We are a consumer brand selling outdoor toys through shops and online, and we have our products made under contract. We want a ready-to-fly camera quadcopter for beginners, to be flown with a 2.4 GHz handset.

1. Volume is 30,000 a year.
2. It is sold as a 56 cm craft: no more than 560 mm from blade tip to blade tip across the diagonal. It stands no higher than 120 mm and weighs no more than 280 g ready to fly, with camera and battery.
3. It hovers for at least 0.13 h on one charge of the pack we already stock: 7.4 V, 0.85 Ah, 62 x 34 x 10.5 mm, 44 g. Old packs swell by up to a tenth in thickness and must still fit. The user changes the pack without tools.
4. It records 640 x 480 video at 30 frames a second on a micro SD card (15 x 11 x 1 mm), removed without tools. The user sets the view by hand from level to at least 40 degrees down. It stays there in flight, and the ends of its travel take a 5 N push on the lens.
5. It is flown outdoors in dry weather and lands in short grass. Apart from whatever it stands on, nothing hangs within 30 mm of the ground.
6. A sideways knock of 10 N at ground level, on any one landing point, does no damage.
7. Flying into a wall at walking pace must not crack the body.
8. If a propeller is blocked, all drive stops within half a second.
9. It can be seen from below at dusk.
10. We post spares to customers. A propeller or a landing part must be replaceable at home with one small cross-head screwdriver.

The designer's answer:

The pack is given: 7.4 V x 0.85 Ah is 6.3 Wh, of which I count on 80 %, or 5.0 Wh. Hovering for 0.13 h therefore allows about 39 W. At the 280 g limit each of four rotors lifts 70 g, or 0.69 N. Everything else follows from how cheaply I can make that lift.

**Big slow rotors from small motors**

Ideal hover power goes with the inverse of rotor diameter. Small brushed motors driving 80 mm propellers directly would be the simplest layout. Against a 185 mm rotor, though, they need 2.3 times the shaft power, and the flight ends after about 0.06 h. So I want large rotors. The 560 mm diagonal holds the rotor spacing plus one diameter. Discs of 232 mm would just touch each other, but they would reach within 48 mm of the middle, where the body has to stand taller than the blades. I settle on 185 mm propellers with neighbouring axes 262 mm apart. Their rounded tips sweep 185.3 mm, so the diagonal is 370.5 + 185.3 = 555.8 mm, and the discs stay 93 mm from the middle.

Propellers 4 mm longer would bring the diagonal to 559.8 mm and leave only 0.2 mm for tolerances, and a polypropylene propeller of this length can vary by more than that on its own. At worst I count 1.0 mm for the propellers, 0.4 mm for the two booms, 0.4 mm for carriers and frame, 0.4 mm for glue under the booms' ends and 1.2 mm for swelling in heat and damp, together 3.4 mm. Each millimetre off the diameter costs about 0.5 % more hover power.

At 280 g the ideal power is 0.69^1.5 / sqrt(2 x 1.225 x 0.0270) = 2.2 W a rotor. With half of the rotor's work lost that is 4.4 W, at about 3,800 rpm and 11 mN m. A flat-sided 12 x 10 x 25 mm brushed motor gives 3.4 mN m at 2 A, far too little directly. Through 11 and 64 teeth, a ratio of 5.82, it gives 3.4 x 5.82 x 0.9 = 17.8 mN m at 4,700 rpm. For a whole flight it bears about 12 mN m at the rotor, against the 11 mN m of the heaviest permitted craft. That small margin rests on my guess at the rotor's losses and leaves out the drag of the tip rings still to come, so it isn't shown. The motor's temperature over a full flight is to be measured with rings on; if it runs too hot, the craft must be lighter or the motor larger. Full torque lifts about 1.1 N a rotor, which is 1.6 times the weight at 280 g.

Module 0.5 puts the motor 18.75 mm inboard of the rotor. It stands shaft down, so the gears run under the deck and most of the can sits inside the arm. The blades are raised to pass 2.4 mm above the motor's cap.

**A soft body over a stiff cross**

Two hard shells could be body and structure at once. The upper skin is roughly 600 cm2, which at 1.2 mm of ABS is about 75 g. With a lower shell the craft passes 280 g, and a hard shell can crack against a wall. I separate the jobs: a foam canopy gives on impact, and a cross of four carbon tubes carries the load.

The landing knock sizes the tubes. 10 N at the ground acts 64.5 mm below a boom's centre and twists it by 645 N mm. A 5 x 5 mm tube with a 4 mm bore has 0.5 mm walls at its flats, so the shear is 645 / (2 x 15.9 x 0.5) = 41 MPa. A 4 x 4 tube with a 3 mm bore would see 67 MPa. Pultruded carbon splits at around 50 MPa, so I take the larger one and leave its walls undrilled. Each end is bonded 16 mm deep in a square seat, which carries the twist by its shape.

The centre frame is glass-filled nylon. Paired webs run from each boom socket to the opposite one, and its flat plate is also the battery's roof. At 30,000 sets a year, and four times that for the arm pieces, injection moulding suits all the hard plastics. It asks for walls near 1.2 mm, draft, and slides for the boom seats. The canopy is a weighed charge of foam pressed in a shut mould, with 1 to 2 degrees of draft and no undercut.

**The drive at each tip**

One nylon carrier holds boom, motor and both rotor bearings, so the gear centres depend on a single moulding. Its closed sleeve keys the can's flats, and two fingers grip the round sides. The rotor shaft is stainless wire, headed with a collar, ground and knurled. It drops through two 3 x 6 x 2.5 mm bearings from above, and the acetal gear is pressed on from below. Lift passes from the propeller through its cross screw, the shaft and the gear's nose into the lower bearing. That press fit alone holds the rotor down, so I limit both sizes: 2.90 to 2.96 mm over the knurl and 2.75 to 2.85 mm in the bore, at least 0.05 mm tight. At most it is 0.21 mm tight, which could split the hub, and acetal creeps. Gears from both ends of the range are to be pulled off after ageing in heat, and the limits narrowed if either fails. The pinion is brass, turned and hobbed on its bore.

The landing foot is a separate nylon cage round the gear. It hooks over two lips and takes two screws from below, so it comes off with the drive in place. The propellers are polypropylene, in two hands. Two flats take the torque, and one screw releases each propeller.

**Battery, camera and wiring**

The pack slides in from the rear under a 20 degree ramp. The bay is 11.7 mm high, and a pack swollen by a tenth is 11.55 mm. A foam pad takes up its length, and a sprung tongue in the ABS cradle catches it. The XT30 plug is the main switch. It carries 8.3 A at full throttle against a rating of 15 A, and its socket is bonded into the frame so that the leads take no pull.

The camera hangs under the cradle. Its head turns on two moulded pins from 0 to 45 degrees down, an O-ring on each pin holds the angle, and two tongues on its back form the stops. The card stands 3.5 mm out of the case for a pinch.

The flight board carries the 2.4 GHz radio and sits on four soft grommets, which keep gear and brush noise from the motion sensor. One motor pair and one light pair run along each boom from separate plugs, and the motor pair goes on through a notched rib in the foam. A narrow light board sits under each boom behind a clear snap-on cover.

Assembly runs outward. Each arm is built complete and bonded into the frame. Then come the lights, the flight board with its plugs, and the cradle with its camera. The canopy drops over the drives, and the four motor caps clamp it with one screw each. Propellers and pack go on last. To reach the board I take off the propellers, caps and canopy; the bonded booms are not serviceable.

**Check against the brief**

- Diagonal: met, 555.8 mm at nominal size and 555.8 + 3.4 = 559.2 mm at worst, within 560 mm. The limit runs from blade tip to blade tip, so the rings will lie outside it. The first mouldings are to be measured against the tolerances I count on.
- Height: met, 108 mm at the crown against 120 mm.
- Mass: open until the rings that the propellers still need are designed and weighed. My budget without them is 220 g. Pressed foam can come out some 20 g heavier than steamed beads, and with some spread in the other pieces a craft near 250 g is possible.
- Hover time: to be tested. At 220 g, without the rings, and 45 % efficiency from motor and gears I expect 29 W and 0.17 h. At 280 g it is about 41 W and 0.12 h.
- Pack: met for size and tool-free change. A swollen pack has only 0.15 mm of height to spare, so that fit is to be tested.
- Video and card: met by the recorder's rating of 640 x 480 at 30 frames a second and the exposed card.
- Tilt: met for range, 0 to 45 degrees where 40 are asked. Holding in flight is to be tested. The 5 N push bends the tongues to about 3 MPa, but their glued plate is to be tested.
- Ground clearance: met, 33 mm under the lens boss with the head fully down; the limit is 30 mm. The gears are open from below, with their hubs 52 mm up, so landing in short grass is to be tested.
- Side knock: to be tested. The boom has only about a fifth in hand, and it is the part I expect to go first.
- Wall impact: to be tested, since blades, feet and the carriers' rims reach further out than the foam.
- Blocked propeller: the controller measures each motor's current, and its firmware is to hold it to 2 A and cut all four after 0.2 s. To be tested.
- Dusk: lights under all four arms; visibility to be tested.
- Spares: met for a foot, with two screws. A propeller has one, but it is driven from the side, so the screwdriver's way past the ring is to be checked.

Two more weaknesses remain. The propellers have no guards, which saves mass but leaves them exposed to fingers and walls. Beginners will reach for the craft while the blades turn, so each propeller must get a ring round its tips. Its mass and drag are to be worked out, and also how far its inertia slows the rotors' corrections in flight. At 280 g the hover time falls short: 5.0 Wh over 0.13 h is 38.5 W, which carries 280 x (38.5 / 41)^(2/3) = 268 g, so a 250 g craft leaves only about 18 g for all four, and less once their drag is counted. The rings are not in the model that follows yet, and they hold up its release. The drives have no seals beyond the bearing shields, so this is a dry-weather craft.

design.py (build123d, millimetres) builds the pieces and their assembly, and ends with product, the parts list, where each made piece names the folder of its shop programs. Its other words: bodies: what moves as one, the first standing still; joins: how the copies of a body hold; joints: a tree, each at 0 in the pose drawn; holds_by: the pair that keeps a setting, or hand, or load; stops: copies that meet at the end of a range; couples: gears, screws, belts and cables; cables: drawn only; order: each copy with the way it comes from, and how far; show: about six seconds of the product at work; yearly: how many are made in a year; spec: the ratings, loads, sizes and flows of such a product; drives: what moves each axis; tools: tool points with their payload; balances: it walks, flies, swims or balances; tolerances: datums, sizes and fits that matter, by piece. Part 1 of 2:

FILE: design.py
"""Camera quadcopter: a foam canopy over a carbon cross, four geared brushed drives on cage feet, a tilting camera."""

import functools
import math
from bisect import bisect

from build123d import *


# ---- Layout. The front is +y. Heights are measured from the deck, the flat underside of the canopy.
DECK = 62  # above the floor
HUB_PITCH = 262  # between neighbouring rotors
REACH = HUB_PITCH / math.sqrt(2)  # middle to rotor axis
# Each arm: its heading, the angle at which its propeller stands, and its hand (+1 anticlockwise, seen from above)
ARMS = {"front right": (45, 103, 1), "front left": (135, 211, -1), "rear left": (225, 293, 1), "rear right": (315, 17, -1)}
WALL = 1.2  # of the hard mouldings
DRAFT = 1
SLIM_DRAFT = 0.6  # on long tubes and ribs
SHUT_OFF = 4  # the lean of a window's sides
LEAD_IN = 0.3
INSIDE_R = 0.4

# ---- Tapping screws for plastics: diameter, length, head diameter, head height
SCREW = (1.7, 6, 3.2, 1.4)
HUB_SCREW = (1.4, 7, 2.7, 1.15)
BOARD_SCREW, WASHER_D, WASHER_T, THREAD_PITCH = (1.4, 5, 2.7, 1.15), 5, 0.4, 0.45  # with a washer head
PILOT_D, CLEAR_D, BOSS_D = 1.35, 2, 4

# ---- Canopy. A row is: distance from the middle, half width, height, fullness (2 is an ellipse), half width of the crown,
# and the thickness of the roof
CANOPY_ROWS = [
    (-3, 58, 40, 2, 34, 3.2),
    (20, 55, 40, 2, 31, 3.2),
    (34, 50, 39, 1.9, 27, 3.3),
    (42, 43, 39, 2, 24.5, 3.5),
    (50, 38.5, 38, 2.1, 22, 4),
    (60, 35, 36, 2.2, 17, 5.6),
    (72, 32, 33, 2.2, 8, 7),
    (90, 28, 28, 2.2, 0, 5.6),
    (105, 24.5, 24.5, 2.2, 0, 5.5),
    (120, 21.5, 22, 2.3, 0, 5.5),
    (135, 20, 20, 2.3, 0, 5),
    (150, 19, 19, 2.3, 0, 5.8),
    (165, 19, 19, 2.4, 0, 3.8),
    (180, 19.5, 19, 2.4, 0, 3.5),
    (REACH, 19.5, 19, 2.4, 0, 3.5),
]
FOAM_WALL = 3.1  # at the rim
CROWN_TOP, CROWN_R, CROWN_SLOPE, CROWN_BLEND, CROWN_FADE = 46, 190, 1.8, 1.2, 12  # a shallow dome with steep flanks, which sink into the arm above its rim
FOAM_DRAFT = 2
GILLS = [(92, 75, 20), (107, 93, 16), (120, 109, 12)]  # chevrons: their point, their ends, half their span
GILL_DEPTH, GILL_RAMP = 2.2, 4.5
SCOOP_FROM, SCOOP_TO, SCOOP_W, SCOOP_DEPTH = 56, 70, (20, 16), 3.6
FOAM_RIB_X, FOAM_RIB_T, FOAM_NOTCH = 137, 3.4, (8.5, 8.5)  # a notched rib across each arm guides boom and leads
WELL_OUTLINE, WELL_CORNER_R = [(6.5, 3.5), (0, 8.5), (-22, 8.8), (-27.5, 4.6), (-34, 4.6)], 2  # half the opening round rotor shaft and motor
SLIT_W, RECESS_W = 2.8, 10
ARCH_W, ARCH_H = 44, 2.2  # the rim arches over the battery at either end

# ---- Gear stage
MODULE, PINION_TEETH, GEAR_TEETH, SHIFT, BACKLASH, PRESSURE_ANGLE = 0.5, 11, 64, 0.35, 0.05, 20
RATIO = GEAR_TEETH / PINION_TEETH
MOTOR_X = -MODULE * (PINION_TEETH + GEAR_TEETH) / 2  # the motor stands inboard of the rotor
GEAR_Z, GEAR_FACE, GEAR_WEB, GEAR_RIM_R = -7, 3, 1, 13.9
GEAR_HUB_D, GEAR_HUB_BELOW, GEAR_HOLES, GEAR_HOLE_D, GEAR_HOLE_R = 5.6, 3, 6, 6.5, 8.6
PINION_Z, PINION_FACE, PINION_BORE = -7.5, 4.2, 2
PINION_D = MODULE * (PINION_TEETH + 2 + 2 * SHIFT)

# ---- Motor, bearings and rotor shaft
MOTOR_D, MOTOR_FLATS, MOTOR_L, MOTOR_NOSE_D, MOTOR_NOSE_L, MOTOR_SHAFT_D = 12, 10, 25, 4, 1, 2  # a flat-sided can, size N50
MOTOR_KNURL_D = MOTOR_SHAFT_D + 0.03  # the motor is bought with a straight knurl for its pinion
BEARING_BORE, BEARING_D, BEARING_W, INNER_RING_D, OUTER_RING_D = 3, 6, 2.5, 3.9, 4.9  # MR63ZZ
BALL_D, BALL_CIRCLE_R = 1, 2.25
END_FLOAT = 0.25  # of the rotor, either way
BEARING_TIGHT = 0.1  # each bearing is also shut in, between its shoulder and the gear or the shaft's collar
THRUST_D, NOSE_H, COLLAR_H = 4.4, 0.6, 1  # the gear's nose and the shaft's collar touch the inner rings only
JOURNAL_D = BEARING_BORE - 0.01  # a slip fit: the shaft drops in from above, and the gear locks it in
KNURL_D, KNURL_L, GEAR_BORE = 2.9, 5.4, 2.8  # the knurl passes through the bearings
KNURL_LIMITS, GEAR_BORE_LIMITS = [0, 0.06], [-0.05, 0.05]  # over the knurl's crests, and in the bore: this fit alone holds the rotor down
STUB_D, STUB_FLATS, FLATS_FROM, SHAFT_TOP, CROSS_HOLE_D = 3, 2.2, 2, 30, 1.6  # above the collar, two flats clock and drive the propeller
SHAFT_Z = GEAR_Z - GEAR_HUB_BELOW + WALL  # its end bottoms in the gear, which sets the end float

# ---- Boom: pultruded carbon tube with unbroken walls, bonded into a square seat at either end
BOOM, BOOM_BORE, BOOM_FROM, BOOM_TO, BOOM_GRIP = 5, 4, 32, REACH - 25.5, 16
GLUE_GAP = 0.02  # a side, at the floor of a seat, where it clocks what is set in; the draft widens it toward the mouth

# ---- Motor carrier, about the rotor axis with x outward
RING_R, RING_H, RING_BACK, RING_WRAP, RING_BEVEL = 21, 3.4, -17.5, 94, 45  # the top ring of the cage
SOCKET_MOUTH, SOCKET_W = BOOM_TO - REACH - BOOM_GRIP, BOOM + 2 * WALL + 0.4
DECK_TAIL = [(RING_BACK, 15), (MOTOR_X - MOTOR_FLATS / 2 - 2, 6)]  # half the deck behind the ring
TUBE_D, TUBE_FROM, TUBE_TO, TUBE_BORE = 8.7, -2.5, 21.5, 5.1
SLEEVE_H, SLEEVE_WALL, PINION_HOLE_D = 7, 1.3, 7.6
# The closed sleeve carries the arm's load round the motor, and keys its flats. Two fingers on its rim grip the round sides: it pulls out with 15 N.
MOTOR_PLAY, MOTOR_TIGHT, FINGER_W, FINGER_H, FINGER_GRIP = 0.08, 0.2, 8.5, 3.5, 1.8
FINGER_TOP = SLEEVE_H + FINGER_H
NOSE_RIB_H, RIB_T = 17.5, 1.4
DECK_WINDOW_R, DECK_SPOKE, WINDOW_CORNER_R = (5.6, 16.4), 3.4, 1.5
FOOT_SCREWS, FOOT_BOSS_H = [(-14.7, 12.8), (-14.7, -12.8)], 3.6
LIP_Y, LIP_W, LIP_R, LIP_TOP = 5.5, 6, 18.6, -2.5  # two lips in the rim hook the front of the foot
CAP_SCREW_X, CAP_SEAT = -38, 16  # a post on the boom's socket takes the cap's screw

# ---- Motor cap
CAP_D, CAP_TOP, CAP_NOTCH_W, CAP_NOTCH_H, CAP_PLAY = 14.8, 27.5, 4, 5.5, 0.1
VENT_R, VENT_W, VENT_ARC = 3.9, 1.7, 70
TAIL_W, TAIL_KNEE, TAIL_FOOT, TAB_W, TAB_END = 7.4, (-26.5, 26.7), (-35.6, 19.2), 9.2, -41.8
TAIL_WINDOWS, TAIL_WINDOW = (-29.8, -33.2), (1.7, 4)
CAP_EDGE_R, CAP_SHOULDER, FOAM_SQUEEZE = 0.8, 0.8, 0.4
CAP_NOTCHES = [(45, CAP_NOTCH_W), (125, CAP_NOTCH_W - 1)]  # angle and width, on either side

# ---- Cage foot
FOOT_R, FOOT_WALL, FOOT_FLANGE_R, FOOT_FLARE = 19.8, 1.3, 17, 1.5
FOOT_TOP, FOOT_PLAY, FOOT_THROAT = -WALL, 0.2, 18
FOOT_PAD, FOOT_SEAT = (9, 14), FOOT_TOP - WALL - 0.5  # the flange is thicker under its screws
FOOT_SLIDE, FLANGE_STRETCH = 1.5, 1  # it goes on this far inboard, past the gear, and is pushed out over the lips
FOOT_EDGE = [(RING_BACK, FOOT_TOP), (1, -31), (8, -DECK)]  # its sides sweep outward to the floor
FOOT_WINDOWS = [(-11, -32, 0.5, 6), (-34.5, -58.5, 7, 12)]  # top, bottom, and how far out each starts there
FOOT_BAR, FOOT_WINDOW_R = 3.2, 3

# ---- Propeller, from the underside of the shaft's collar. A row is: radius, leading edge (y, z), trailing edge (y, z), thickness, camber
BLADE_ROWS = [
    (0, (-9, 15.4), (9, 15.4), 2, 0.9),
    (6, (-9.3, 15.9), (9.8, 13.6), 1.9, 1),
    (12, (-9.2, 16), (13, 10.8), 1.8, 1.2),
    (19, (-9, 16), (17, 8.6), 1.6, 1.4),
    (27, (-8.6, 15.8), (16.6, 8.6), 1.5, 1.4),
    (42, (-8, 15.4), (14.5, 9.4), 1.3, 1.2),
    (58, (-7.3, 15), (12.4, 10.2), 1.2, 1),
    (76, (-6.6, 14.5), (10, 11.1), 1.1, 0.8),
    (96, (-6, 14), (7.5, 12), 1, 0.6),
]
PROP_R, BLADE_LAND, BLADE_NOSE, TIP_R = 92.5, 0.8, 0.25, 3.5  # the diagonal keeps 4 mm for tolerances and swelling
PROP_Z = TUBE_TO + END_FLOAT
HUB_D, HUB_H, HUB_PLAY, HUB_ROOF, HUB_VENT_D = 8, 17.1, 0.04, 2, 1.4
HUB_SCREW_Z, HUB_SCREW_Y, HUB_PILOT_D = 4.5, -3.2, 1.1

# ---- Battery and cradle
BATTERY, BATTERY_R = (34, 62, 10.5), 3
CRADLE_Z, CRADLE_PLAY, CRADLE_BAR_H, CRADLE_WALL_L, EAR_W = -12, 0.5, 6, 29, 24.8
BATTERY_Z, BAY_H = CRADLE_Z + WALL, 11.7  # the pack may swell by a tenth
ROOF_Z = BATTERY_Z + BAY_H
PAD, PAD_R, PAD_SQUEEZE = (26, 4.4, 4), 0.5, 1.2  # foam behind the front bar takes up the pack's length and holds it against the catch
BAY_FRONT, BAY_REAR = BATTERY[1] / 2 + PAD[2] - PAD_SQUEEZE, -BATTERY[1] / 2
FLARE_L, FLARE_W = 6, 2  # the walls open out at the mouth
CATCH_W, CATCH_L, CATCH_T, CATCH_ROOT, CATCH_GAP = 16, 22, 1.8, 10, 1.4  # a tongue of the floor, which frees the pack at 3.5 N
CATCH_BARB, CATCH_RAMP, CATCH_LIP = 2.4, (0.8, 6.5), 10
CATCH_Z = BATTERY_Z - CATCH_T
STRAP_GAP, STRAP_L, STRAP_T = 2.9, 6, 1.6  # a strap under the barb stops the tongue
CRADLE_WINDOWS, CRADLE_WINDOW_R = [(23.5, 25, 13), (9, 8, 12)], 2  # in the floor: place, width and length
RAIL_X, RAIL_L, RAIL_H = 15.2, 52, 1.6
CAMERA_MOUNTS, DIMPLE_D, DIMPLE_H = [(9, 11.5), (-9, 11.5)], 4, 3.1  # they pilot the camera and sink its screws well clear of the battery

# ---- Centre frame: its plate is the flat roof of the battery's bay
PLATE, PLATE_R = 49, 4
PLATE_TOP = ROOF_Z + WALL
SIDE_WINDOW, END_WINDOW = [(21, -16.5), (21, 16.5), (4.5, 0)], [(11, 19), (-11, 19), (0, 8)]  # the pack's nose is too wide to enter them
RAMP_W, RAMP_FROM, RAMP_L, RAMP_ANGLE = 20, -27, 9, 20  # it leads the pack in under the roof
RAMP_H = RAMP_L * math.tan(math.radians(RAMP_ANGLE))
GUSSET = [(25.5, 8), (43, 3)]  # half the flange that ties a boom's socket to the plate
WEB_Y, WEB_T, WEB_TOP, WEB_KNEE = 2.1, 1.2, 11, 30  # two deep webs run from each socket to the opposite one
FRAME_RIB, FRAME_RIB_TOP = (1, 38), 4.6  # a rib on either side hangs the cradle's bosses from the webs
POST_D, POST_SEAT_D, POST_CORE_D, POST_PILOT_D, POST_PILOT_L = 3, 4.8, 2.4, 1.2, 7.5
FRAME_PILOT_D, FRAME_BOSS_TOP = 1.45, 6.8  # glass-filled nylon takes wider pilot holes
CRADLE_SCREWS = [(sx * 22, sy * 10.5) for sx in (1, -1) for sy in (1, -1)]
# The supply's socket is bonded upright in a pocket beside the cradle, against two ledges; its leads go in through a slot.
POWER_X, POWER_GRIP, POWER_LEDGE, POWER_SLOT, POWER_LEAD_D = 28, 7, 1, 2.2, 1.8
POWER_TOP = ROOF_Z + POWER_GRIP

# ---- Flight board
BOARD, BOARD_T, BOARD_R, BOARD_PITCH, BOARD_HOLE_D = 45, 0.8, 2, 38, 4
BOARD_HOLES = [(sx * BOARD_PITCH / 2, sy * BOARD_PITCH / 2) for sx in (1, -1) for sy in (1, -1)]
# Four soft grommets keep the whine of gears and brushes from the motion sensor; its own 42 Hz filter takes out the rotors' beat.
DAMPER_D, DAMPER_END_D, DAMPER_H, DAMPER_SQUEEZE = 6, 4.8, 2.9, 0.3  # each flange; the screw seats on its post, which sets the squeeze
BOARD_Z = WEB_TOP + DAMPER_H - DAMPER_SQUEEZE
BOARD_TOP = BOARD_Z + BOARD_T
POST_TOP = BOARD_TOP + DAMPER_H - DAMPER_SQUEEZE
MOTOR_SOCKET_AT, LIGHT_SOCKET_AT = (11.3, 18.6), (3.6, 19.3)  # of the front right arm; the others are mirrored
CAMERA_SOCKET_AT, RADIO_AT, SUPPLY_PAD_AT = (-19.3, 0), (-14, 0), (19.3, -2.4)  # the last is plus; minus is mirrored
RADIO, RADIO_PCB_T, AERIAL_L = (12, 2.4, 13), 0.8, 31
# Plugs: length, width and height of the socket, its wall, how far the plug stands out, pitch of the poles
MOTOR_PLUG = (7.4, 5.75, 7, 0.8, 2.8, 2.5)  # JST XH, two poles
LIGHT_PLUG = (4.25, 3.2, 4.2, 0.45, 1.5, 1.25)  # Molex PicoBlade, two poles
CAMERA_PLUG = (5.5, 3.2, 4.2, 0.45, 1.5, 1.25)  # Molex PicoBlade, three poles
POWER_PLUG = (10.2, 5.2, 10, 0.6, 6, 5)  # XT30
BALANCE_PLUG, BALANCE_PITCH, BALANCE_X, BALANCE_LEAD = (9.8, 7.5, 4.1), 2.5, -12, 12  # JST XH, three poles
PLUG_TIGHT, MOTOR_LEAD_D, SIGNAL_LEAD_D = 0.03, 1.1, 0.7  # 24 and 30 AWG

# ---- Arm lights
STRIP, STRIP_AT = (28, 6, 0.8), 98
STRIP_PAD = (2 - STRIP[0] / 2, 1.1)
COVER_WALL, COVER_DEPTH, COVER_PLAY, COVER_LEDGE = 1.1, 2.6, 0.2, 0.7
COVER_END = STRIP[0] / 2 + COVER_PLAY + COVER_WALL
COVER_NOTCH = (3.8, 2)
HOOK_X, HOOK_L, HOOK_BARB, HOOK_H = COVER_END + 0.7, 3.5, 0.4, 1.3
BARB_Z = BOOM + COVER_PLAY

# ---- Camera, about its pivot
CASE_W, CASE_FRONT, CASE_BACK, CASE_CORNER, LID_H, BASE_H = 33.4, -7, -45, 3, 5.8, 4.8
CASE_BEVEL, BASE_CORNER = (4, 3.2), 0.8  # the base stands out as a ledge under the lid's cut corners
CASE_PILOT = 0.6  # the lid's bosses sink so far into the base
CHEEK_X, CHEEK_T, CHEEK_END, CHEEK_R = 9.3, 3.3, 5, 3.5
PIVOT_Y, PIVOT_Z = 34, CRADLE_Z - RAIL_H - LID_H
LID_SEATS, LID_SEAT_D, LID_SEAT_Z = [(x, y - PIVOT_Y) for x, y in CAMERA_MOUNTS], DIMPLE_D + 2 * WALL + 0.2, LID_H + RAIL_H - DIMPLE_H
EYE_D, PIN_D, PIN_L, CORD, CORD_SQUEEZE = 3.2, 3, 3.4, 1, 0.2  # an O-ring on each pin holds the tilt
CASE_SCREWS = [(sx * 11.3, y) for sx in (1, -1) for y in (CASE_FRONT - 5.5, CASE_BACK + 5.5)]
CHEEK_SLOT, LEAD_NOTCH, LEAD_X = (1.2, 5.5), (2.6, 0.55), -7.8  # the notch in the lid pinches the camera's lead against the base
HEAD_W, HEAD_H, HEAD_R, HEAD_FRONT, HEAD_BACK = 18, 11.6, 0.8, 6.5, -1.6
LENS_Z, LENS_BOSS_D, LENS_BOSS_L, LENS_HOLE_D = -0.8, 8.5, 1.8, 3.4
TILT = 45
STOP_X, STOP_W, STOP_ROOT_H, STOP_Z = 5.8, 1.6, 5, WALL - BASE_H  # two tongues play between floor and ceiling of the case
STOP_L = (LID_H - WALL - (STOP_Z + WALL) * math.cos(math.radians(TILT))) / math.sin(math.radians(TILT))
SENSOR, SENSOR_Y, BARREL_D = (7, 3, 7), -0.5, 6
RECORDER, CARD, CARD_Z, CARD_OUT = (16, 32.2, 0.8), (11, 15, 1), -2.1, 3.5  # micro SD; it stands out of the case for a pinch
RECORDER_Y = CASE_BACK + WALL + 0.2 + RECORDER[1] / 2
CARD_Y = CASE_BACK - CARD_OUT + CARD[1] / 2
LEDGE, HOLD_DOWN_D, HOLD_DOWN_Y = (1, 17), 2.4, -37  # the recorder lies on two ledges, under a post and two bosses of the lid
FLAT_SLOT, FLAT_Z, FLAT_SOCKET_Y = (7, 1.4), 2, -22.5


def level(z, way=1):
    """A sketch plane at height z that faces up (1) or down (-1)."""
    return Plane((0, 0, z), x_dir=(1, 0, 0), z_dir=(0, 0, way))


def lean(height, angle=DRAFT):
    return abs(height) * math.tan(math.radians(angle))


def polar(r, angle):
    return r * math.cos(math.radians(angle)), r * math.sin(math.radians(angle))


ON_BASE = (Align.CENTER, Align.CENTER, Align.MIN)


def post(d, z0, z1, at=((0, 0),), draft=DRAFT, mode=Mode.ADD):
    """Round bosses or core pins that are d across at z0 and taper toward z1."""
    low, high = (d / 2, d / 2 - lean(z1 - z0, draft))[:: 1 if z1 > z0 else -1]
    with Locations(*[(x, y, min(z0, z1)) for x, y in at]):
        if draft:
            Cone(low, high, abs(z1 - z0), align=ON_BASE, mode=mode)
        else:
            Cylinder(d / 2, abs(z1 - z0), align=ON_BASE, mode=mode)


def bore(d, z0, z1, at=((0, 0),), draft=0):
    post(d, z0, z1, at, draft, Mode.SUBTRACT)


def lead_in(d, z, way, at=((0, 0),), size=LEAD_IN):
    """A chamfer at the mouth of a bore that opens upward (1) or downward (-1) at z."""
    bore(d + 2 * size, z, z - way * size * 1.5, at, 45)


def block(size, z0, z1, at=((0, 0),), draft=0, mode=Mode.ADD):
    """Rectangular pads or pockets that have this size at z0 and taper toward z1."""
    way = 1 if z1 > z0 else -1
    with BuildSketch(level(z0, way), mode=Mode.PRIVATE) as plan:
        with Locations(*[(x, y * way) for x, y in at]):
            Rectangle(*size)
    extrude(plan.sketch, amount=abs(z1 - z0), taper=draft, mode=mode)


def pocket(size, z0, z1, at=((0, 0),), draft=0):
    block(size, z0, z1, at, draft, Mode.SUBTRACT)


def row_at(rows, x):
    """A table's sizes at x, on curves that pass through its rows and never overshoot them."""
    rates = [[(v - u) / (b[0] - a[0]) for u, v in zip(a, b)] for a, b in zip(rows, rows[1:])]
    slopes = [rates[0], *([2 * p * q / (p + q) if p * q > 0 else 0 for p, q in zip(a, b)] for a, b in zip(rates, rates[1:])), rates[-1]]
    k = min(max(bisect([row[0] for row in rows], x) - 1, 0), len(rows) - 2)
    h = rows[k + 1][0] - rows[k][0]
    t = (x - rows[k][0]) / h
    return [(1 + 2 * t) * (1 - t) ** 2 * a + t * (1 - t) ** 2 * h * p + t * t * (3 - 2 * t) * b + t * t * (t - 1) * h * q for a, b, p, q in zip(rows[k], rows[k + 1], slopes[k], slopes[k + 1])][1:]


# ---------------------------------------------------------------- canopy
def blend(a, b):
    """The higher of two heights, with a fillet where they meet."""
    return max(a, b) + max(3 * CROWN_BLEND - abs(a - b), 0) ** 3 / (54 * CROWN_BLEND**2)


def half_section(x, inside=False, steps=24):
    """Points (y, z) across an arm at x, from its lower edge to its ridge: on the skin, or on the wall's inner face."""
    half, height, n, crown, roof = row_at(CANOPY_ROWS, x)
    flare = math.hypot(1, row_at(CANOPY_ROWS, x + 1)[0] - half)
    wall, roof = (FOAM_WALL * flare, roof) if inside else (0, 0)
    points = []
    for k in range(steps + 1):
        c, s = (abs(v) for v in polar(1, 90 * k / steps))
        u, v = (w / (c**n + s**n) ** (1 / n) for w in (c, s))
        z = (height - roof) * v
        y = (half - wall - lean(z, FOAM_DRAFT)) * u
        dome = CROWN_TOP - roof - (x * x + y * y) / (2 * CROWN_R) - CROWN_FADE * (1 - v) ** 3
        points.append((y, blend(z, dome - CROWN_SLOPE * blend(y - crown + 0.6 * wall, 0)) if k else 0))
    return points


def skin_height(x, y):
    points = half_section(x, steps=90)[::-1]
    k = max(bisect([p[0] for p in points], abs(y)), 1)
    (y0, z0), (y1, z1) = points[k - 1], points[k]
    return z0 + (z1 - z0) * (abs(y) - y0) / (y1 - y0)


def arm_section(x, inside):
    half = half_section(x, inside)
    points = [(x, y, z) for y, z in half] + [(x, -y, z) for y, z in half[-2::-1]]
    return Face(Wire([Edge.make_spline(points, parameters=list(range(len(points)))), Edge.make_line(points[-1], points[0])]))


def arm_body(inside=False, count=40):
    """One arm of the canopy along x, solid, with its round nose and mitred at the waist; or the room in it."""
    start = CANOPY_ROWS[0][0]
    sections = [arm_section(start + (REACH - start) * k / count, inside) for k in range(count + 1)]
    with BuildPart() as arm:
        loft(sections)
        revolve(sections[-1].split(Plane.XZ), Axis((REACH, 0, 0), (0, 0, 1)), 180)
        for side in (1, -1):
            split(bisect_by=Plane((0, 0, 0), z_dir=(1, side, 0)))
    return arm.part


def gill(point, end, span):
    """A chevron step, steep toward the middle and running out toward the tip."""
    sections = []
    for share, depth in ((-1, -0.2), (-0.6, 0.9), (0, 1), (0.6, 0.9), (1, -0.2)):
        x, y = point + (end - point) * abs(share), span * share
        floor = skin_height(x, y) - GILL_DEPTH * depth
        ramp = (skin_height(x + GILL_RAMP, y) - skin_height(x, y) + GILL_DEPTH) / GILL_RAMP
        sections.append(Wire.make_polygon([(x, y, floor), (x + 2 * GILL_RAMP, y, floor + 2 * GILL_RAMP * ramp), (x + 2 * GILL_RAMP, y, floor + 8), (x - 4, y, floor + 8)]))
    return Solid.make_loft(sections, ruled=True)


def scoop():
    """A ramp that sinks into the arm's root and ends at a low wall."""
    ends = ((SCOOP_FROM, SCOOP_W[0] / 2, 0.3), (SCOOP_TO, SCOOP_W[1] / 2, -SCOOP_DEPTH))
    floor = [(x, side * half, skin_height(x, 0) + sunk) for side, order in ((1, ends), (-1, ends[::-1])) for x, half, sunk in order]
    mouth = [(x + (1 if x == SCOOP_TO else -1), y + math.copysign(1, y), z + 8) for x, y, z in floor]
    return Solid.make_loft([Wire.make_polygon(floor), Wire.make_polygon(mouth)], ruled=True)


def motor_well():
    """The keyhole through an arm's tip, about the rotor axis, with the slit in the nose and the recess for the cap's tab."""
    floor = CAP_SEAT + FOAM_SQUEEZE
    with BuildPart() as well:
        with BuildSketch(level(-1)):
            Polygon(*WELL_OUTLINE, *[(x, -y) for x, y in WELL_OUTLINE[::-1]], align=None)
            fillet(vertices(), WELL_CORNER_R)
        extrude(amount=CAP_TOP, taper=-DRAFT)
        for x0, x1, width, z in ((0, RING_R + 2, SLIT_W, -1), (CAP_SCREW_X - BOSS_D / 2 - 0.4, MOTOR_X, BOSS_D + 0.8, -1), (TAB_END - 0.4, MOTOR_X, RECESS_W, floor)):
            with BuildSketch(level(z)):
                with Locations(((x0 + x1) / 2, 0)):
                    Rectangle(x1 - x0, width)
            extrude(amount=CAP_TOP - z - 1, taper=-DRAFT)
    return well.part


def four_arms(arm):
    with BuildPart() as cross:
        with PolarLocations(0, len(ARMS), 45):
            add(arm)
    return cross.part


@functools.cache
def arm_skin():
    """An arm with its scoop, gills and motor well."""
    with BuildPart() as arm:
        add(arm_body())
        add([scoop(), *(gill(*sizes) for sizes in GILLS)], mode=Mode.SUBTRACT)
        with Locations((REACH, 0, 0)):
            add(motor_well(), mode=Mode.SUBTRACT)
    return arm.part


@functools.cache
def arm_room():
    """What is hollow under an arm, less its notched rib."""
    with BuildPart() as rib:
        block((FOAM_RIB_T, 50), 0, CAP_TOP, [(FOAM_RIB_X, 0)], -FOAM_DRAFT)
        pocket((20, FOAM_NOTCH[0]), 0, FOAM_NOTCH[1], [(FOAM_RIB_X, 0)], FOAM_DRAFT)
    with BuildPart() as room:
        add(arm_body(inside=True))
        add(rib.part, mode=Mode.SUBTRACT)
    return room.part


def rim_arch(far=REACH):
    """The way of the battery under the rim."""
    with BuildPart() as arch:
        with BuildSketch(Plane.XZ):
            with BuildLine():
                ThreePointArc((-ARCH_W / 2, 0), (0, ARCH_H), (ARCH_W / 2, 0))
                Polyline((ARCH_W / 2, 0), (ARCH_W / 2, -1), (-ARCH_W / 2, -1), (-ARCH_W / 2, 0))
            make_face()
        extrude(amount=far, both=True)
    return arch.part


def make_canopy():
    with BuildPart() as arm:
        add(arm_skin())
        add(arm_room(), mode=Mode.SUBTRACT)
    with BuildPart() as canopy:
        add(four_arms(arm.part))
        add(rim_arch(), mode=Mode.SUBTRACT)
    return canopy.part


# ---------------------------------------------------------------- drive
def horseshoe(r, back=RING_BACK):
    """The plan of the cage: round the rotor axis, with straight sides that close in toward the arm."""
    x, y = polar(r, RING_WRAP)
    side = y - (x - back) * math.tan(math.radians(RING_WRAP - 90))
    with BuildSketch() as plan:
        with BuildLine():
            ThreePointArc((x, -y), (r, 0), (x, y))
            Polyline((x, y), (back, side), (back, -side), (x, -y))
        make_face()
    return plan.sketch


def boom_seat(mouth, way):
    """The square seat for a boom, with a lead-in: its mouth is at x = mouth, and it runs toward way."""
    face = Plane((mouth, 0, BOOM / 2), x_dir=(0, 1, 0), z_dir=(way, 0, 0))
    width = BOOM + 2 * (GLUE_GAP + lean(BOOM_GRIP, SLIM_DRAFT))
    with BuildPart() as seat:
        with BuildSketch(face):
            Rectangle(width, width)
        extrude(amount=BOOM_GRIP, taper=SLIM_DRAFT)
        with BuildSketch(face):
            Rectangle(width + LEAD_IN, width + LEAD_IN)
        extrude(amount=2 * LEAD_IN, taper=25)
    return seat.part


def can_plan(d, flats):
    """The section of a flat-sided can; its flats face along x."""
    with BuildSketch() as plan:
        Circle(d / 2)
        Rectangle(flats, d, mode=Mode.INTERSECT)
    return plan.sketch


def sleeve_room():
    """The motor's seat: free in the sleeve, tight between the fingers' tips, with a lead-in at each."""
    free, tight, tips = MOTOR_D + MOTOR_PLAY, MOTOR_D - MOTOR_TIGHT, FINGER_TOP - FINGER_GRIP
    with BuildPart() as room:
        with BuildSketch(Plane.XZ):
            Polygon((0, 0), (free / 2, 0), (free / 2 + lean(SLEEVE_H, SLIM_DRAFT), SLEEVE_H), (tight / 2, tips), (tight / 2, FINGER_TOP - 2 * LEAD_IN), (tight / 2 + LEAD_IN, FINGER_TOP), (0, FINGER_TOP), align=None)
        revolve(axis=Axis.Z)
        with BuildSketch(Plane.XZ):
            flat = (MOTOR_FLATS + MOTOR_PLAY) / 2
            half = [(flat, 0), (flat + lean(SLEEVE_H, SLIM_DRAFT), SLEEVE_H - LEAD_IN), (flat + LEAD_IN, SLEEVE_H), (flat + LEAD_IN, FINGER_TOP)]
            Polygon(*half, *[(-x, z) for x, z in half[::-1]], align=None)
        extrude(amount=MOTOR_D, both=True, mode=Mode.INTERSECT)
    return room.part


def motor_sleeve():
    """The sleeve with its two fingers, solid."""
    with BuildPart() as sleeve:
        with BuildSketch():
            add(can_plan(MOTOR_D + MOTOR_PLAY + 2 * SLEEVE_WALL, MOTOR_FLATS + MOTOR_PLAY + 2 * SLEEVE_WALL))
        extrude(amount=FINGER_TOP, taper=SLIM_DRAFT)
        pocket((MOTOR_FLATS, 2 * MOTOR_D), SLEEVE_H, FINGER_TOP, [(side * (FINGER_W + MOTOR_FLATS) / 2, 0) for side in (1, -1)], -DRAFT)
    return sleeve.part


def lip_plan(inner, outer, width):
    """Two short arcs at the front of the cage."""
    with BuildSketch() as plan:
        with Locations(*[(outer, side * LIP_Y) for side in (1, -1)]):
            Rectangle(outer, width)
        Circle(outer, mode=Mode.INTERSECT)
        Circle(inner, mode=Mode.SUBTRACT)
    return plan.sketch


def lip_slots():
    """The slots in the deck through which the mould reaches the lips; their sides lean, so that its halves shut on each other."""
    inner = [(math.sqrt((LIP_R - LEAD_IN) ** 2 - y * y), y) for y in (LIP_Y + LIP_W / 2 + LEAD_IN, LIP_Y - LIP_W / 2 - LEAD_IN)]
    with BuildPart() as slots:
        with BuildSketch(level(LIP_TOP)):
            Polygon(*inner, *[(RING_R, y) for _, y in inner[::-1]], align=None)
        extrude(amount=-LIP_TOP, taper=-SHUT_OFF)
        mirror(about=Plane.XZ)
        post(2 * (FOOT_R + FOOT_PLAY), LIP_TOP, 0, draft=0, mode=Mode.INTERSECT)
    return slots.part


def make_motor_carrier():
    motor = [(MOTOR_X, 0)]
    with BuildPart() as carrier:
        with BuildSketch(level(-RING_H)):  # the rim that takes the foot; its ends are bevelled into the foot's sweep
            add(horseshoe(RING_R))
            add(horseshoe(FOOT_R + FOOT_PLAY, RING_BACK - 1), mode=Mode.SUBTRACT)
        extrude(amount=RING_H - WALL)
        split(bisect_by=Plane((RING_BACK, 0, -WALL), z_dir=(1, 0, lean(1, RING_BEVEL))))
        with BuildSketch(level(-WALL)):  # deck
            add(horseshoe(RING_R))
            Polygon(*DECK_TAIL, *[(x, -y) for x, y in DECK_TAIL[::-1]], align=None)
            with Locations(((SOCKET_MOUTH + MOTOR_X) / 2, 0)):
                Rectangle(MOTOR_X - SOCKET_MOUTH, SOCKET_W)
        extrude(amount=WALL)
        with BuildSketch(level(-RING_H)):
            add(lip_plan(LIP_R, RING_R - WALL / 2, LIP_W))
        extrude(amount=RING_H + LIP_TOP)
        add(lip_slots(), mode=Mode.SUBTRACT)
        with BuildSketch(level(-WALL)) as windows:
            Circle(DECK_WINDOW_R[1])
            Circle(DECK_WINDOW_R[0], mode=Mode.SUBTRACT)
            Polygon((0, DECK_SPOKE / 2), (RING_R, DECK_SPOKE / 2), (RING_R, RING_R), (-RING_R / 2, RING_R), align=None, mode=Mode.INTERSECT)
            fillet(windows.vertices(), WINDOW_CORNER_R)
            mirror(about=Plane.XZ)
        extrude(amount=WALL, mode=Mode.SUBTRACT)
        post(TUBE_D, 0, TUBE_TO, draft=SLIM_DRAFT)  # bearing tube
        post(TUBE_D, 0, TUBE_FROM, draft=0)
        with Locations(*motor):
            add(motor_sleeve())
        with BuildSketch(level(0)):  # boom socket
            with Locations(((SOCKET_MOUTH + MOTOR_X) / 2, 0)):
                Rectangle(MOTOR_X - SOCKET_MOUTH, SOCKET_W)
        extrude(amount=BOOM + WALL, taper=SLIM_DRAFT)
        post(BOSS_D + 0.2, BOOM + WALL, CAP_SEAT, [(CAP_SCREW_X, 0)])
        post(BOSS_D, 0, FOOT_BOSS_H, FOOT_SCREWS)
        add(carrier_rib())
        bore(TUBE_BORE + 2 * lean(TUBE_TO, SLIM_DRAFT), TUBE_TO, 0, draft=SLIM_DRAFT)
        for end, way in ((TUBE_TO, 1), (TUBE_FROM, -1)):
            bore(BEARING_D - BEARING_TIGHT, end, end - way * BEARING_W)
            lead_in(BEARING_D, end, way)
        with Locations(*motor):
            add(sleeve_room(), mode=Mode.SUBTRACT)
        bore(PINION_HOLE_D, -WALL, 0, motor)
        bore(PILOT_D, CAP_SEAT, BOOM / 2, [(CAP_SCREW_X, 0)], SLIM_DRAFT)
        bore(PILOT_D, -WALL, FOOT_BOSS_H, FOOT_SCREWS)
        add(boom_seat(SOCKET_MOUTH, 1), mode=Mode.SUBTRACT)
    return carrier.part


def carrier_rib():
    """The web from motor sleeve to bearing tube, and on through the slit in the nose down to the ring."""
    with BuildPart() as rib:
        with BuildSketch(level(0)):
            with Locations(((MOTOR_X + RING_R) / 2, 0)):
                Rectangle(RING_R - MOTOR_X, RIB_T)
        extrude(amount=NOSE_RIB_H + 1, taper=SLIM_DRAFT)
        with BuildSketch(Plane.XZ):
            with BuildLine():
                Polyline((2, NOSE_RIB_H), (0, NOSE_RIB_H), (0, SLEEVE_H), (MOTOR_X, SLEEVE_H), (MOTOR_X, 0), (2 + NOSE_RIB_H, 0))
                RadiusArc((2 + NOSE_RIB_H, 0), (2, NOSE_RIB_H), -NOSE_RIB_H)
            make_face()
        extrude(amount=RIB_T, both=True, mode=Mode.INTERSECT)
    return rib.part


def foot_tube(r, below=0):
    """The foot's horseshoe, r at the top and widening toward the floor."""
    depth = DECK + FOOT_TOP + below
    with BuildPart() as tube:
        with BuildSketch(level(FOOT_TOP - depth)):
            add(horseshoe(r + lean(depth, FOOT_FLARE), RING_BACK - 5))
        extrude(amount=depth, taper=FOOT_FLARE)
    return tube.part


def foot_behind(far=60):
    """All that lies behind the swept sides of the foot."""
    with BuildPart() as behind:
        with BuildSketch(Plane.XZ):
            with BuildLine():
                ThreePointArc(*FOOT_EDGE)
                Polyline(FOOT_EDGE[-1], (FOOT_EDGE[-1][0], -DECK - 1), (-far, -DECK - 1), (-far, FOOT_TOP), FOOT_EDGE[0])
            make_face()
        extrude(amount=far, both=True)
    return behind.part


def foot_windows(far=RING_R + 3):
    """The four windows of the cage, each drawn out along x."""
    windows = []
    for top, bottom, x_top, x_bottom in FOOT_WINDOWS:
        for side in (1, -1):
            with BuildPart() as window:
                with BuildSketch(Plane.YZ.offset(far)):
                    with Locations((side * (FOOT_BAR / 2 + RING_R / 2 + 2), (top + bottom) / 2)):
                        RectangleRounded(RING_R + 4, top - bottom, FOOT_WINDOW_R)
                extrude(amount=-far, taper=DRAFT)
                with BuildSketch(Plane.XZ) as outline:  # its rear side follows the sweep
                    Polygon((far, bottom), (far, top), (x_top, top), (x_bottom, bottom), align=None)
                    fillet(outline.vertices().sort_by(Axis.X)[:2], FOOT_WINDOW_R)
                extrude(amount=2 * far, both=True, mode=Mode.INTERSECT)
            windows.append(window.part)
    return windows


def foot_slots():
    """The slots just under the flange that take the carrier's lips."""
    with BuildPart() as slots:
        block((RING_R / 2, LIP_W + 2 * LEAD_IN), LIP_TOP + FOOT_PLAY, -RING_H - FOOT_PLAY, [(FOOT_R, side * LIP_Y) for side in (1, -1)])
    return slots.part


def foot_room():
    with BuildPart() as room:
        add(foot_tube(FOOT_R - FOOT_WALL, 1))
        split(bisect_by=level(FOOT_TOP - WALL, -1))
        fillet(room.edges().group_by(Axis.Z)[-1], INSIDE_R)
        pocket(FOOT_PAD, FOOT_TOP, FOOT_SEAT, FOOT_SCREWS)
    return room.part


def make_cage_foot():
    with BuildPart() as foot:
        add(foot_tube(FOOT_R))
        add(foot_room(), mode=Mode.SUBTRACT)
        with BuildSketch(level(FOOT_TOP, -1)):  # the flange clears gear and pinion
            with Locations((FLANGE_STRETCH / 2, 0)):
                SlotCenterToCenter(FLANGE_STRETCH, 2 * FOOT_FLANGE_R)
            with Locations((RING_BACK, 0)):
                Rectangle(RING_R, FOOT_THROAT)
        extrude(amount=FOOT_TOP - FOOT_SEAT, mode=Mode.SUBTRACT)
        bore(CLEAR_D, FOOT_TOP, FOOT_SEAT, FOOT_SCREWS)
        add(foot_slots(), mode=Mode.SUBTRACT)
        add(foot_behind(), mode=Mode.SUBTRACT)
        add(foot_windows(), mode=Mode.SUBTRACT)
    return foot.part


def tail(width, inset):
    """The sloping duct of the motor cap: its outside (inset 0) or the room in it."""
    (x0, z0), (x1, z1) = TAIL_KNEE, TAIL_FOOT
    with BuildPart() as duct:
        with BuildSketch(level(CAP_SEAT)):
            with Locations(((x1 + inset + MOTOR_X) / 2, 0)):
                Rectangle(MOTOR_X - x1 - inset, width)
        extrude(amount=z0 - CAP_SEAT - inset / 2, taper=DRAFT)
        slope = Plane((x0, 0, z0), z_dir=(z0 - z1, 0, x1 - x0))
        split(bisect_by=slope.offset(inset))
    return duct.part


def cap_room():
    """The inside of the motor cap: the seat for the can, the duct for its leads and four notches that cool it."""
    with BuildPart() as room:
        post(MOTOR_D + CAP_PLAY + 2 * lean(MOTOR_L - CAP_SEAT), CAP_SEAT, MOTOR_L, [(MOTOR_X, 0)])
        post(MOTOR_D - 2 * CAP_SHOULDER, MOTOR_L, CAP_TOP - WALL, [(MOTOR_X, 0)], 0)
        add(split(tail(TAIL_W - 2 * WALL, 1.1), level(CAP_TOP - WALL, -1), mode=Mode.PRIVATE))
        with BuildSketch(level(CAP_SEAT)):
            with Locations((MOTOR_X, 0)):
                for angle, width in CAP_NOTCHES:
                    with PolarLocations(CAP_D / 2 - 1, 2, angle, 360 - 2 * angle, endpoint=True):
                        Rectangle(CAP_NOTCH_W, width)
        extrude(amount=CAP_NOTCH_H, taper=3)
    return room.part


def make_motor_cap():
    with BuildPart() as cap:
        post(CAP_D, CAP_SEAT, CAP_TOP, [(MOTOR_X, 0)])
        fillet(cap.edges().sort_by(Axis.Z)[-1], CAP_EDGE_R)
        add(tail(TAIL_W, 0))
        with BuildSketch(level(CAP_SEAT)):  # the tab, which clamps the canopy
            with Locations(((TAB_END + TAIL_FOOT[0] + 2) / 2, 0)):
                RectangleRounded(TAIL_FOOT[0] + 2 - TAB_END, TAB_W, CAP_EDGE_R)
        extrude(amount=WALL)
        add(cap_room(), mode=Mode.SUBTRACT)
        bore(CLEAR_D, CAP_SEAT, CAP_SEAT + WALL, [(CAP_SCREW_X, 0)])
        with BuildSketch(level(CAP_TOP, -1)):
            for middle in (0, 180):
                SlotArc(Edge.make_circle(VENT_R, Plane((MOTOR_X, 0, 0)), middle - VENT_ARC / 2, middle + VENT_ARC / 2), VENT_W)
        extrude(amount=WALL, mode=Mode.SUBTRACT)
        with BuildSketch(level(CAP_TOP, -1)):
            with Locations(*[(x, 0) for x in TAIL_WINDOWS]):
                Rectangle(*TAIL_WINDOW)
        extrude(amount=CAP_TOP - CAP_SEAT - WALL, taper=DRAFT, mode=Mode.SUBTRACT)
    return cap.part


def blade_stations():
    """Both blades of a clockwise propeller, tip to tip: x, the two edges from -y to +y, thickness, camber."""
    turned = [(-r, (-te[0], te[1]), (-le[0], le[1]), t, c) for r, le, te, t, c in BLADE_ROWS[:0:-1]]
    rows = [(x, *a, *b, t, c) for x, a, b, t, c in turned + BLADE_ROWS]
    tip, count = BLADE_ROWS[-1][0], 48
    places = [tip * (2 * k / count - 1) for k in range(count + 1)]
    return [(x, Vector(x, r[0], r[1]), Vector(x, r[2], r[3]), r[4], r[5]) for x in places for r in [row_at(rows, x)]]


def blade_section(a, b, thickness, camber):
    up, middle = Vector(0, 0, 1), (a + b) / 2
    top, under = ([a + up * s * BLADE_LAND / 2, middle + up * (camber + s * thickness / 2), b + up * s * BLADE_LAND / 2] for s in (1, -1))
    nose = Vector(0, BLADE_NOSE, 0)
    sides = (top, [top[2], b + nose, under[2]], under[::-1], [under[0], a - nose, top[0]])
    return Face(Wire([Edge.make_spline(side, parameters=[0, 1, 2]) for side in sides]))


def hub_screw_hole():
    """Across the hub: the seat for the head, and a pilot hole through both walls."""
    across = Plane((0, HUB_SCREW_Y, HUB_SCREW_Z), x_dir=(1, 0, 0), z_dir=(0, 1, 0))
    with BuildPart() as hole:
        for d, length in ((HUB_SCREW[2] + 0.4, -2), (HUB_PILOT_D, HUB_D)):
            with BuildSketch(across):
                Circle(d / 2)
            extrude(amount=length)
    return hole.part


def hub_bore():
    """The seat for the shaft's stub, round at its mouth and flatted above; beyond the stub it cores the hub, and ends in the vent."""
    d, flats, top = STUB_D + HUB_PLAY, STUB_FLATS + HUB_PLAY, SHAFT_TOP - PROP_Z
    with BuildPart() as room:
        post(d, COLLAR_H, top, draft=0)
        post(d, top, HUB_H - HUB_ROOF, draft=SLIM_DRAFT)
        with BuildSketch(Plane.YZ):
            half = [(d, 0), (d, FLATS_FROM + LEAD_IN), (d / 2, FLATS_FROM + LEAD_IN), (flats / 2, FLATS_FROM + 3 * LEAD_IN), (flats / 2, top), (flats / 2 - lean(HUB_H - top, SLIM_DRAFT), HUB_H)]
            Polygon(*half, *[(-y, z) for y, z in half[::-1]], align=None)
        extrude(amount=d, both=True, mode=Mode.INTERSECT)
        post(d + 2 * LEAD_IN, COLLAR_H, COLLAR_H + 1.5 * LEAD_IN, draft=45)
        post(HUB_VENT_D, HUB_H - HUB_ROOF, HUB_H + LEAD_IN, draft=SLIM_DRAFT)
    return room.part


@functools.cache
def make_propeller_cw():
    stations = blade_stations()
    sections = [blade_section(*station[1:]) for station in stations]
    _, a, b, _, _ = stations[-1]
    with BuildPart() as propeller:
        loft(sections)
        with BuildSketch() as plan:  # the tips' corners are rounded
            half = [(PROP_R, a.Y - 0.6), (PROP_R, b.Y + 0.7), (0, 2 * b.Y + 15)]
            Polygon(*half, *[(-x, -y) for x, y in half], align=None)
            fillet(plan.vertices(), TIP_R)
        extrude(amount=HUB_H, mode=Mode.INTERSECT)
        root = BLADE_ROWS[0][1][1] + BLADE_ROWS[0][4]
        post(HUB_D + 2 * lean(root, SLIM_DRAFT), root - 0.6, COLLAR_H, draft=SLIM_DRAFT)
        add(hub_bore(), mode=Mode.SUBTRACT)
        add(hub_screw_hole(), mode=Mode.SUBTRACT)
    return propeller.part


def make_propeller_ccw():
    with BuildPart() as propeller:
        add(make_propeller_cw().mirror(Plane.YZ))
    return propeller.part


def tooth_outline(teeth, shift):
    """An involute spur gear with one tooth on +x."""
    angle, pitch_r = math.radians(PRESSURE_ANGLE), MODULE * teeth / 2
    base_r, tip_r, root_r = pitch_r * math.cos(angle), pitch_r + MODULE * (1 + shift), pitch_r - MODULE * (1.25 - shift)
    thickness = MODULE * (math.pi / 2 + 2 * shift * math.tan(angle)) - BACKLASH

    def half_angle(r):
        roll = math.acos(min(base_r / r, 1))
        return math.degrees(thickness / (2 * pitch_r) + math.tan(angle) - angle - math.tan(roll) + roll)

    low = max(base_r, root_r)
    radii, edges = (low, (low + tip_r) / 2, tip_r), []
    for k in range(teeth):
        middle = 360 * k / teeth
        rising, falling = ([polar(r, middle + side * half_angle(r)) for r in radii] for side in (-1, 1))
        foot = [polar(root_r, middle + turn) for turn in (-half_angle(low), half_angle(low), 360 / teeth - half_angle(low))]
        edges += [Edge.make_three_point_arc(*rising), Edge.make_line(rising[-1], falling[-1]), Edge.make_three_point_arc(*falling[::-1]), Edge.make_line(foot[1], foot[2])]
        if base_r > root_r:
            edges += [Edge.make_line(foot[0], rising[0]), Edge.make_line(falling[0], foot[1])]
    return Face(Wire(edges))


def make_main_gear():
    web_z, nose_z = (GEAR_FACE - GEAR_WEB) / 2, TUBE_FROM - END_FLOAT - GEAR_Z
    with BuildPart() as gear:
        with BuildSketch():
            add(tooth_outline(GEAR_TEETH, -SHIFT))
        extrude(amount=GEAR_FACE)
        bore(2 * GEAR_RIM_R, 0, web_z)
        bore(2 * GEAR_RIM_R, web_z + GEAR_WEB, GEAR_FACE)
        post(GEAR_HUB_D, web_z, -GEAR_HUB_BELOW)
        post(GEAR_HUB_D, web_z + GEAR_WEB, nose_z - NOSE_H)
        fillet(gear.edges().filter_by(GeomType.CIRCLE).filter_by_position(Axis.Z, web_z - 0.1, web_z + GEAR_WEB + 0.1), INSIDE_R)
        bore(GEAR_HOLE_D, 0, GEAR_FACE, [polar(GEAR_HOLE_R, 360 * (k + 0.5) / GEAR_HOLES) for k in range(GEAR_HOLES)])
        post(THRUST_D, web_z, nose_z, draft=0)
        bore(GEAR_BORE, SHAFT_Z - GEAR_Z, nose_z)
        lead_in(GEAR_BORE, nose_z, 1)
    return gear.part


def make_pinion():
    with BuildPart() as pinion:
        with BuildSketch():
            add(tooth_outline(PINION_TEETH, SHIFT))
        extrude(amount=PINION_FACE)
        with BuildSketch(Plane.XZ):  # the turned blank, chamfered where it slides into mesh
            r = PINION_D / 2 + 0.05
            Polygon((PINION_BORE / 2, 0), (r - LEAD_IN, 0), (r, LEAD_IN), (r, PINION_FACE), (PINION_BORE / 2 + LEAD_IN, PINION_FACE), (PINION_BORE / 2, PINION_FACE - LEAD_IN), align=None)
        revolve(axis=Axis.Z, mode=Mode.INTERSECT)
    return pinion.part


def shaft_profile(d=JOURNAL_D):
    """Half the rotor shaft, (r, z) from its knurled end; d is its diameter in the bearings."""
    collar, top = PROP_Z - SHAFT_Z, SHAFT_TOP - SHAFT_Z
    return [(0, 0), (KNURL_D / 2 - LEAD_IN, 0), (KNURL_D / 2, LEAD_IN), (KNURL_D / 2, KNURL_L + 2 * LEAD_IN), (d / 2, KNURL_L + 3 * LEAD_IN), (d / 2, collar), (THRUST_D / 2, collar),
            (THRUST_D / 2, collar + COLLAR_H), (STUB_D / 2, collar + COLLAR_H), (STUB_D / 2, top - LEAD_IN), (STUB_D / 2 - LEAD_IN, top), (0, top)]


def make_rotor_shaft():
    with BuildPart() as shaft:
        with BuildSketch(Plane.XZ):
            Polygon(*shaft_profile(), align=None)
        revolve(axis=Axis.Z)
        pocket((2 * STUB_D, STUB_D), PROP_Z + FLATS_FROM - SHAFT_Z, SHAFT_TOP - SHAFT_Z, [(0, side * (STUB_FLATS + STUB_D) / 2) for side in (1, -1)])
        with Locations((0, 0, PROP_Z + HUB_SCREW_Z - SHAFT_Z)):
            Cylinder(CROSS_HOLE_D / 2, 2 * BEARING_BORE, rotation=(90, 0, 0), mode=Mode.SUBTRACT)
    return shaft.part


def make_motor_can():
    """Its front face is z = 0, and the shaft points down."""
    with BuildPart() as can:
        with BuildSketch():
            add(can_plan(MOTOR_D, MOTOR_FLATS))
        extrude(amount=MOTOR_L)
        fillet(can.edges().group_by(Axis.Z)[0], 0.4)
        post(MOTOR_NOSE_D, 0, -MOTOR_NOSE_L, draft=0)
        with BuildSketch(level(MOTOR_L, -1)):  # the brush cap lies inside the rolled rim
            add(can_plan(MOTOR_D - 1.2, MOTOR_FLATS - 1.2))
        extrude(amount=0.4, mode=Mode.SUBTRACT)
        bore(MOTOR_SHAFT_D + 0.06, -MOTOR_NOSE_L, MOTOR_L - 2)
    return can.part


def make_motor_shaft():
    with BuildPart() as shaft:
        post(MOTOR_SHAFT_D, PINION_Z, MOTOR_L - 2.1, draft=0)
        post(MOTOR_KNURL_D, PINION_Z, PINION_Z + PINION_FACE, draft=0)
        chamfer(shaft.edges().sort_by(Axis.Z)[0], 0.15)
    return shaft.part

def make_bearing_outer():
    with BuildPart() as ring:
        post(BEARING_D, 0, BEARING_W, draft=0)
        chamfer(ring.edges().filter_by(GeomType.CIRCLE), 0.1)
        bore(INNER_RING_D + 0.1, 0, BEARING_W)
        bore(OUTER_RING_D, 0, 0.2)  # the shields lie below its faces
        bore(OUTER_RING_D, BEARING_W - 0.2, BEARING_W)
        with Locations((0, 0, BEARING_W / 2)):
            Torus(BALL_CIRCLE_R, BALL_D / 2)
    return ring.part


def make_bearing_inner():
    with BuildPart() as ring:
        post(INNER_RING_D, 0, BEARING_W, draft=0)
        bore(BEARING_BORE, 0, BEARING_W)
        with Locations((0, 0, BEARING_W / 2)):  # raceway
            Torus(BALL_CIRCLE_R, BALL_D / 2 + 0.02, mode=Mode.SUBTRACT)
    return ring.part


def make_boom():
    with BuildPart() as boom:
        with BuildSketch(Plane.YZ):
            RectangleRounded(BOOM, BOOM, 0.3)
            Circle(BOOM_BORE / 2, mode=Mode.SUBTRACT)
        extrude(amount=BOOM_TO - BOOM_FROM)
    return boom.part


def make_tapping_screw(d, length, head_d, head_h):
    with BuildPart() as screw:
        with BuildSketch(Plane.XZ):
            Polygon((0, -length), (0.1 * d, -length), (d / 2, 0.8 * d - length), (d / 2, 0), (head_d / 2, 0), (head_d / 2, 0.55 * head_h), (0.34 * head_d, head_h), (0, head_h), align=None)
        revolve(axis=Axis.Z)
        with BuildSketch(level(head_h, -1)):  # cross recess
            Rectangle(0.55 * head_d, 0.14 * head_d)
            Rectangle(0.14 * head_d, 0.55 * head_d)
        extrude(amount=0.6 * head_h, mode=Mode.SUBTRACT)
    return screw.part


def make_washer_screw():
    with BuildPart() as screw:
        add(make_tapping_screw(*BOARD_SCREW))
        post(WASHER_D, 0, WASHER_T, draft=0)
    return screw.part


# ---------------------------------------------------------------- frame, boards and plugs
def frame_arm():
    """One arm of the centre frame, along x: two webs on the plate, a gusset, and the socket for a boom."""
    start, mouth, top = BOOM_FROM - WALL, BOOM_FROM + BOOM_GRIP, BOOM + WALL + GLUE_GAP
    with BuildPart() as arm:
        block((mouth, WEB_T), PLATE_TOP, WEB_TOP, [(mouth / 2 - 1, side * WEB_Y) for side in (1, -1)], SLIM_DRAFT)
        split(bisect_by=Plane((WEB_KNEE, 0, WEB_TOP), z_dir=(top - WEB_TOP, 0, WEB_KNEE - mouth)))
        with BuildSketch(level(ROOF_Z)):
            Polygon(*[(x, -y) for x, y in GUSSET], *GUSSET[::-1], align=None)
        extrude(amount=WALL)
        for end in (top, -WALL):
            block((mouth - start, SOCKET_W), PLATE_TOP, end, [((start + mouth) / 2, 0)], SLIM_DRAFT)
    return arm.part


def frame_plate():
    """The square plate that ties the arms together."""
    with BuildSketch() as plate:
        RectangleRounded(PLATE, PLATE, PLATE_R)
        for outline in (SIDE_WINDOW, END_WINDOW):
            with BuildSketch(mode=Mode.PRIVATE) as window:
                Polygon(*outline, align=None)
                fillet(window.vertices(), WINDOW_CORNER_R)
            with PolarLocations(0, 2):
                add(window.sketch, mode=Mode.SUBTRACT)
    return plate.sketch


def power_room():
    """The pocket for the supply's socket, open downward, with its lead-in."""
    size = [v + 2 * (GLUE_GAP + lean(POWER_GRIP, SLIM_DRAFT)) for v in POWER_PLUG[1::-1]]
    with BuildPart() as room:
        block(size, ROOF_Z, POWER_TOP, [(POWER_X, 0)], SLIM_DRAFT)
        block([v + 2 * LEAD_IN for v in size], ROOF_Z, ROOF_Z + 2 * LEAD_IN, [(POWER_X, 0)], 35)
    return room.part


def power_holder():
    """The walls round that pocket, tied to the plate's side and to its rib."""
    width, length = (v + 2 * WALL + 0.2 for v in POWER_PLUG[1::-1])
    rib, top = CRADLE_SCREWS[0][0], POWER_TOP + WALL
    with BuildPart() as holder:
        block((width, length), ROOF_Z, PLATE_TOP, [(POWER_X, 0)])
        block((width, length), PLATE_TOP, top, [(POWER_X, 0)], SLIM_DRAFT)
        block((POWER_X - rib, WALL), PLATE_TOP, FRAME_RIB_TOP, [((POWER_X + rib) / 2, side * (length - WALL) / 2) for side in (1, -1)], SLIM_DRAFT)
        add(power_room(), mode=Mode.SUBTRACT)
        pocket((POWER_PLUG[1], POWER_PLUG[0] - 2 * POWER_LEDGE), POWER_TOP, top, [(POWER_X, 0)], -SLIM_DRAFT)
        pocket((width, POWER_SLOT), ROOF_Z, top, [(POWER_X + width / 2, 0)], -SLIM_DRAFT)
    return holder.part


def make_centre_frame():
    with BuildPart() as frame:
        with BuildSketch(level(ROOF_Z)):
            add(frame_plate())
        extrude(amount=WALL)
        with BuildSketch(Plane.YZ):  # ramp
            under = [(1 - PLATE / 2, ROOF_Z), (RAMP_FROM, ROOF_Z), (RAMP_FROM - RAMP_L, ROOF_Z + RAMP_H)]
            Polygon(*under, *[(y, z + WALL) for y, z in under[::-1]], align=None)
        extrude(amount=RAMP_W / 2, both=True)
        add(four_arms(frame_arm()))
        add(four_arms(boom_seat(BOOM_FROM + BOOM_GRIP, -1)), mode=Mode.SUBTRACT)
        block(FRAME_RIB, PLATE_TOP, FRAME_RIB_TOP, [(side * CRADLE_SCREWS[0][0], 0) for side in (1, -1)], SLIM_DRAFT)
        add(power_holder())
        post(BOSS_D, ROOF_Z, FRAME_BOSS_TOP, CRADLE_SCREWS)
        post(POST_SEAT_D + 2 * lean(WEB_TOP - PLATE_TOP, SLIM_DRAFT), PLATE_TOP, WEB_TOP, BOARD_HOLES, SLIM_DRAFT)
        post(POST_D, WEB_TOP, POST_TOP, BOARD_HOLES, 0)
        bore(FRAME_PILOT_D, ROOF_Z, FRAME_BOSS_TOP, CRADLE_SCREWS)
        bore(POST_PILOT_D, POST_TOP, POST_TOP - POST_PILOT_L, BOARD_HOLES)
        bore(POST_CORE_D, ROOF_Z, POST_TOP - POST_PILOT_L, BOARD_HOLES, SLIM_DRAFT)
    return frame.part


def make_board_damper():
    """A grommet with two tapered flanges. The board lies in its groove, from z = 0 up."""
    with BuildPart() as damper:
        with BuildSketch(Plane.XZ):
            upper = [(BOARD_HOLE_D / 2, BOARD_T), (DAMPER_D / 2, BOARD_T), (DAMPER_D / 2, BOARD_T + DAMPER_H / 2), (DAMPER_END_D / 2, BOARD_T + DAMPER_H), (POST_D / 2 + LEAD_IN, BOARD_T + DAMPER_H),
                     (POST_D / 2, BOARD_T + DAMPER_H - LEAD_IN)]
            Polygon(*upper, *[(r, BOARD_T - z) for r, z in upper[::-1]], align=None)
        revolve(axis=Axis.Z)
    return damper.part


def make_flight_board():
    with BuildPart() as board:
        with BuildSketch():
            RectangleRounded(BOARD, BOARD, BOARD_R)
        extrude(amount=BOARD_T)
        bore(BOARD_HOLE_D, 0, BOARD_T, BOARD_HOLES)
    return board.part


def make_socket(length, width, height, wall, *_):
    """A shrouded header with a slot that keys its plug."""
    with BuildPart() as socket:
        block((length, width), 0, height)
        pocket((length - 2 * wall, width - 2 * wall), plug_seat(height), height)
        pocket((1.2, wall + 0.2), height - 2.5, height, [(0, (wall - width) / 2)])
    return socket.part


def plug_seat(height):
    return max(height - 7, 1.2)


def make_plug(length, width, height, wall, proud, _):
    with BuildPart() as plug:
        block((length - 2 * wall + PLUG_TIGHT, width - 2 * wall + PLUG_TIGHT), plug_seat(height), height + proud)
        block((length, width - wall), height + 0.3, height + proud, [(0, -wall / 2)])
        block((1, wall), height - 2.2, height + 0.3, [(0, (wall - width) / 2)])
    return plug.part


def make_balance_plug():
    """Its leads enter at y = 0."""
    width, length, height = BALANCE_PLUG
    with BuildPart() as plug:
        Box(width, length, height, align=(Align.CENTER, Align.MAX, Align.CENTER))
        with BuildSketch(facing(-length)):
            with GridLocations(BALANCE_PITCH, 0, 3, 1):
                Rectangle(1, 1)
        extrude(amount=length / 2, mode=Mode.SUBTRACT)
    return plug.part
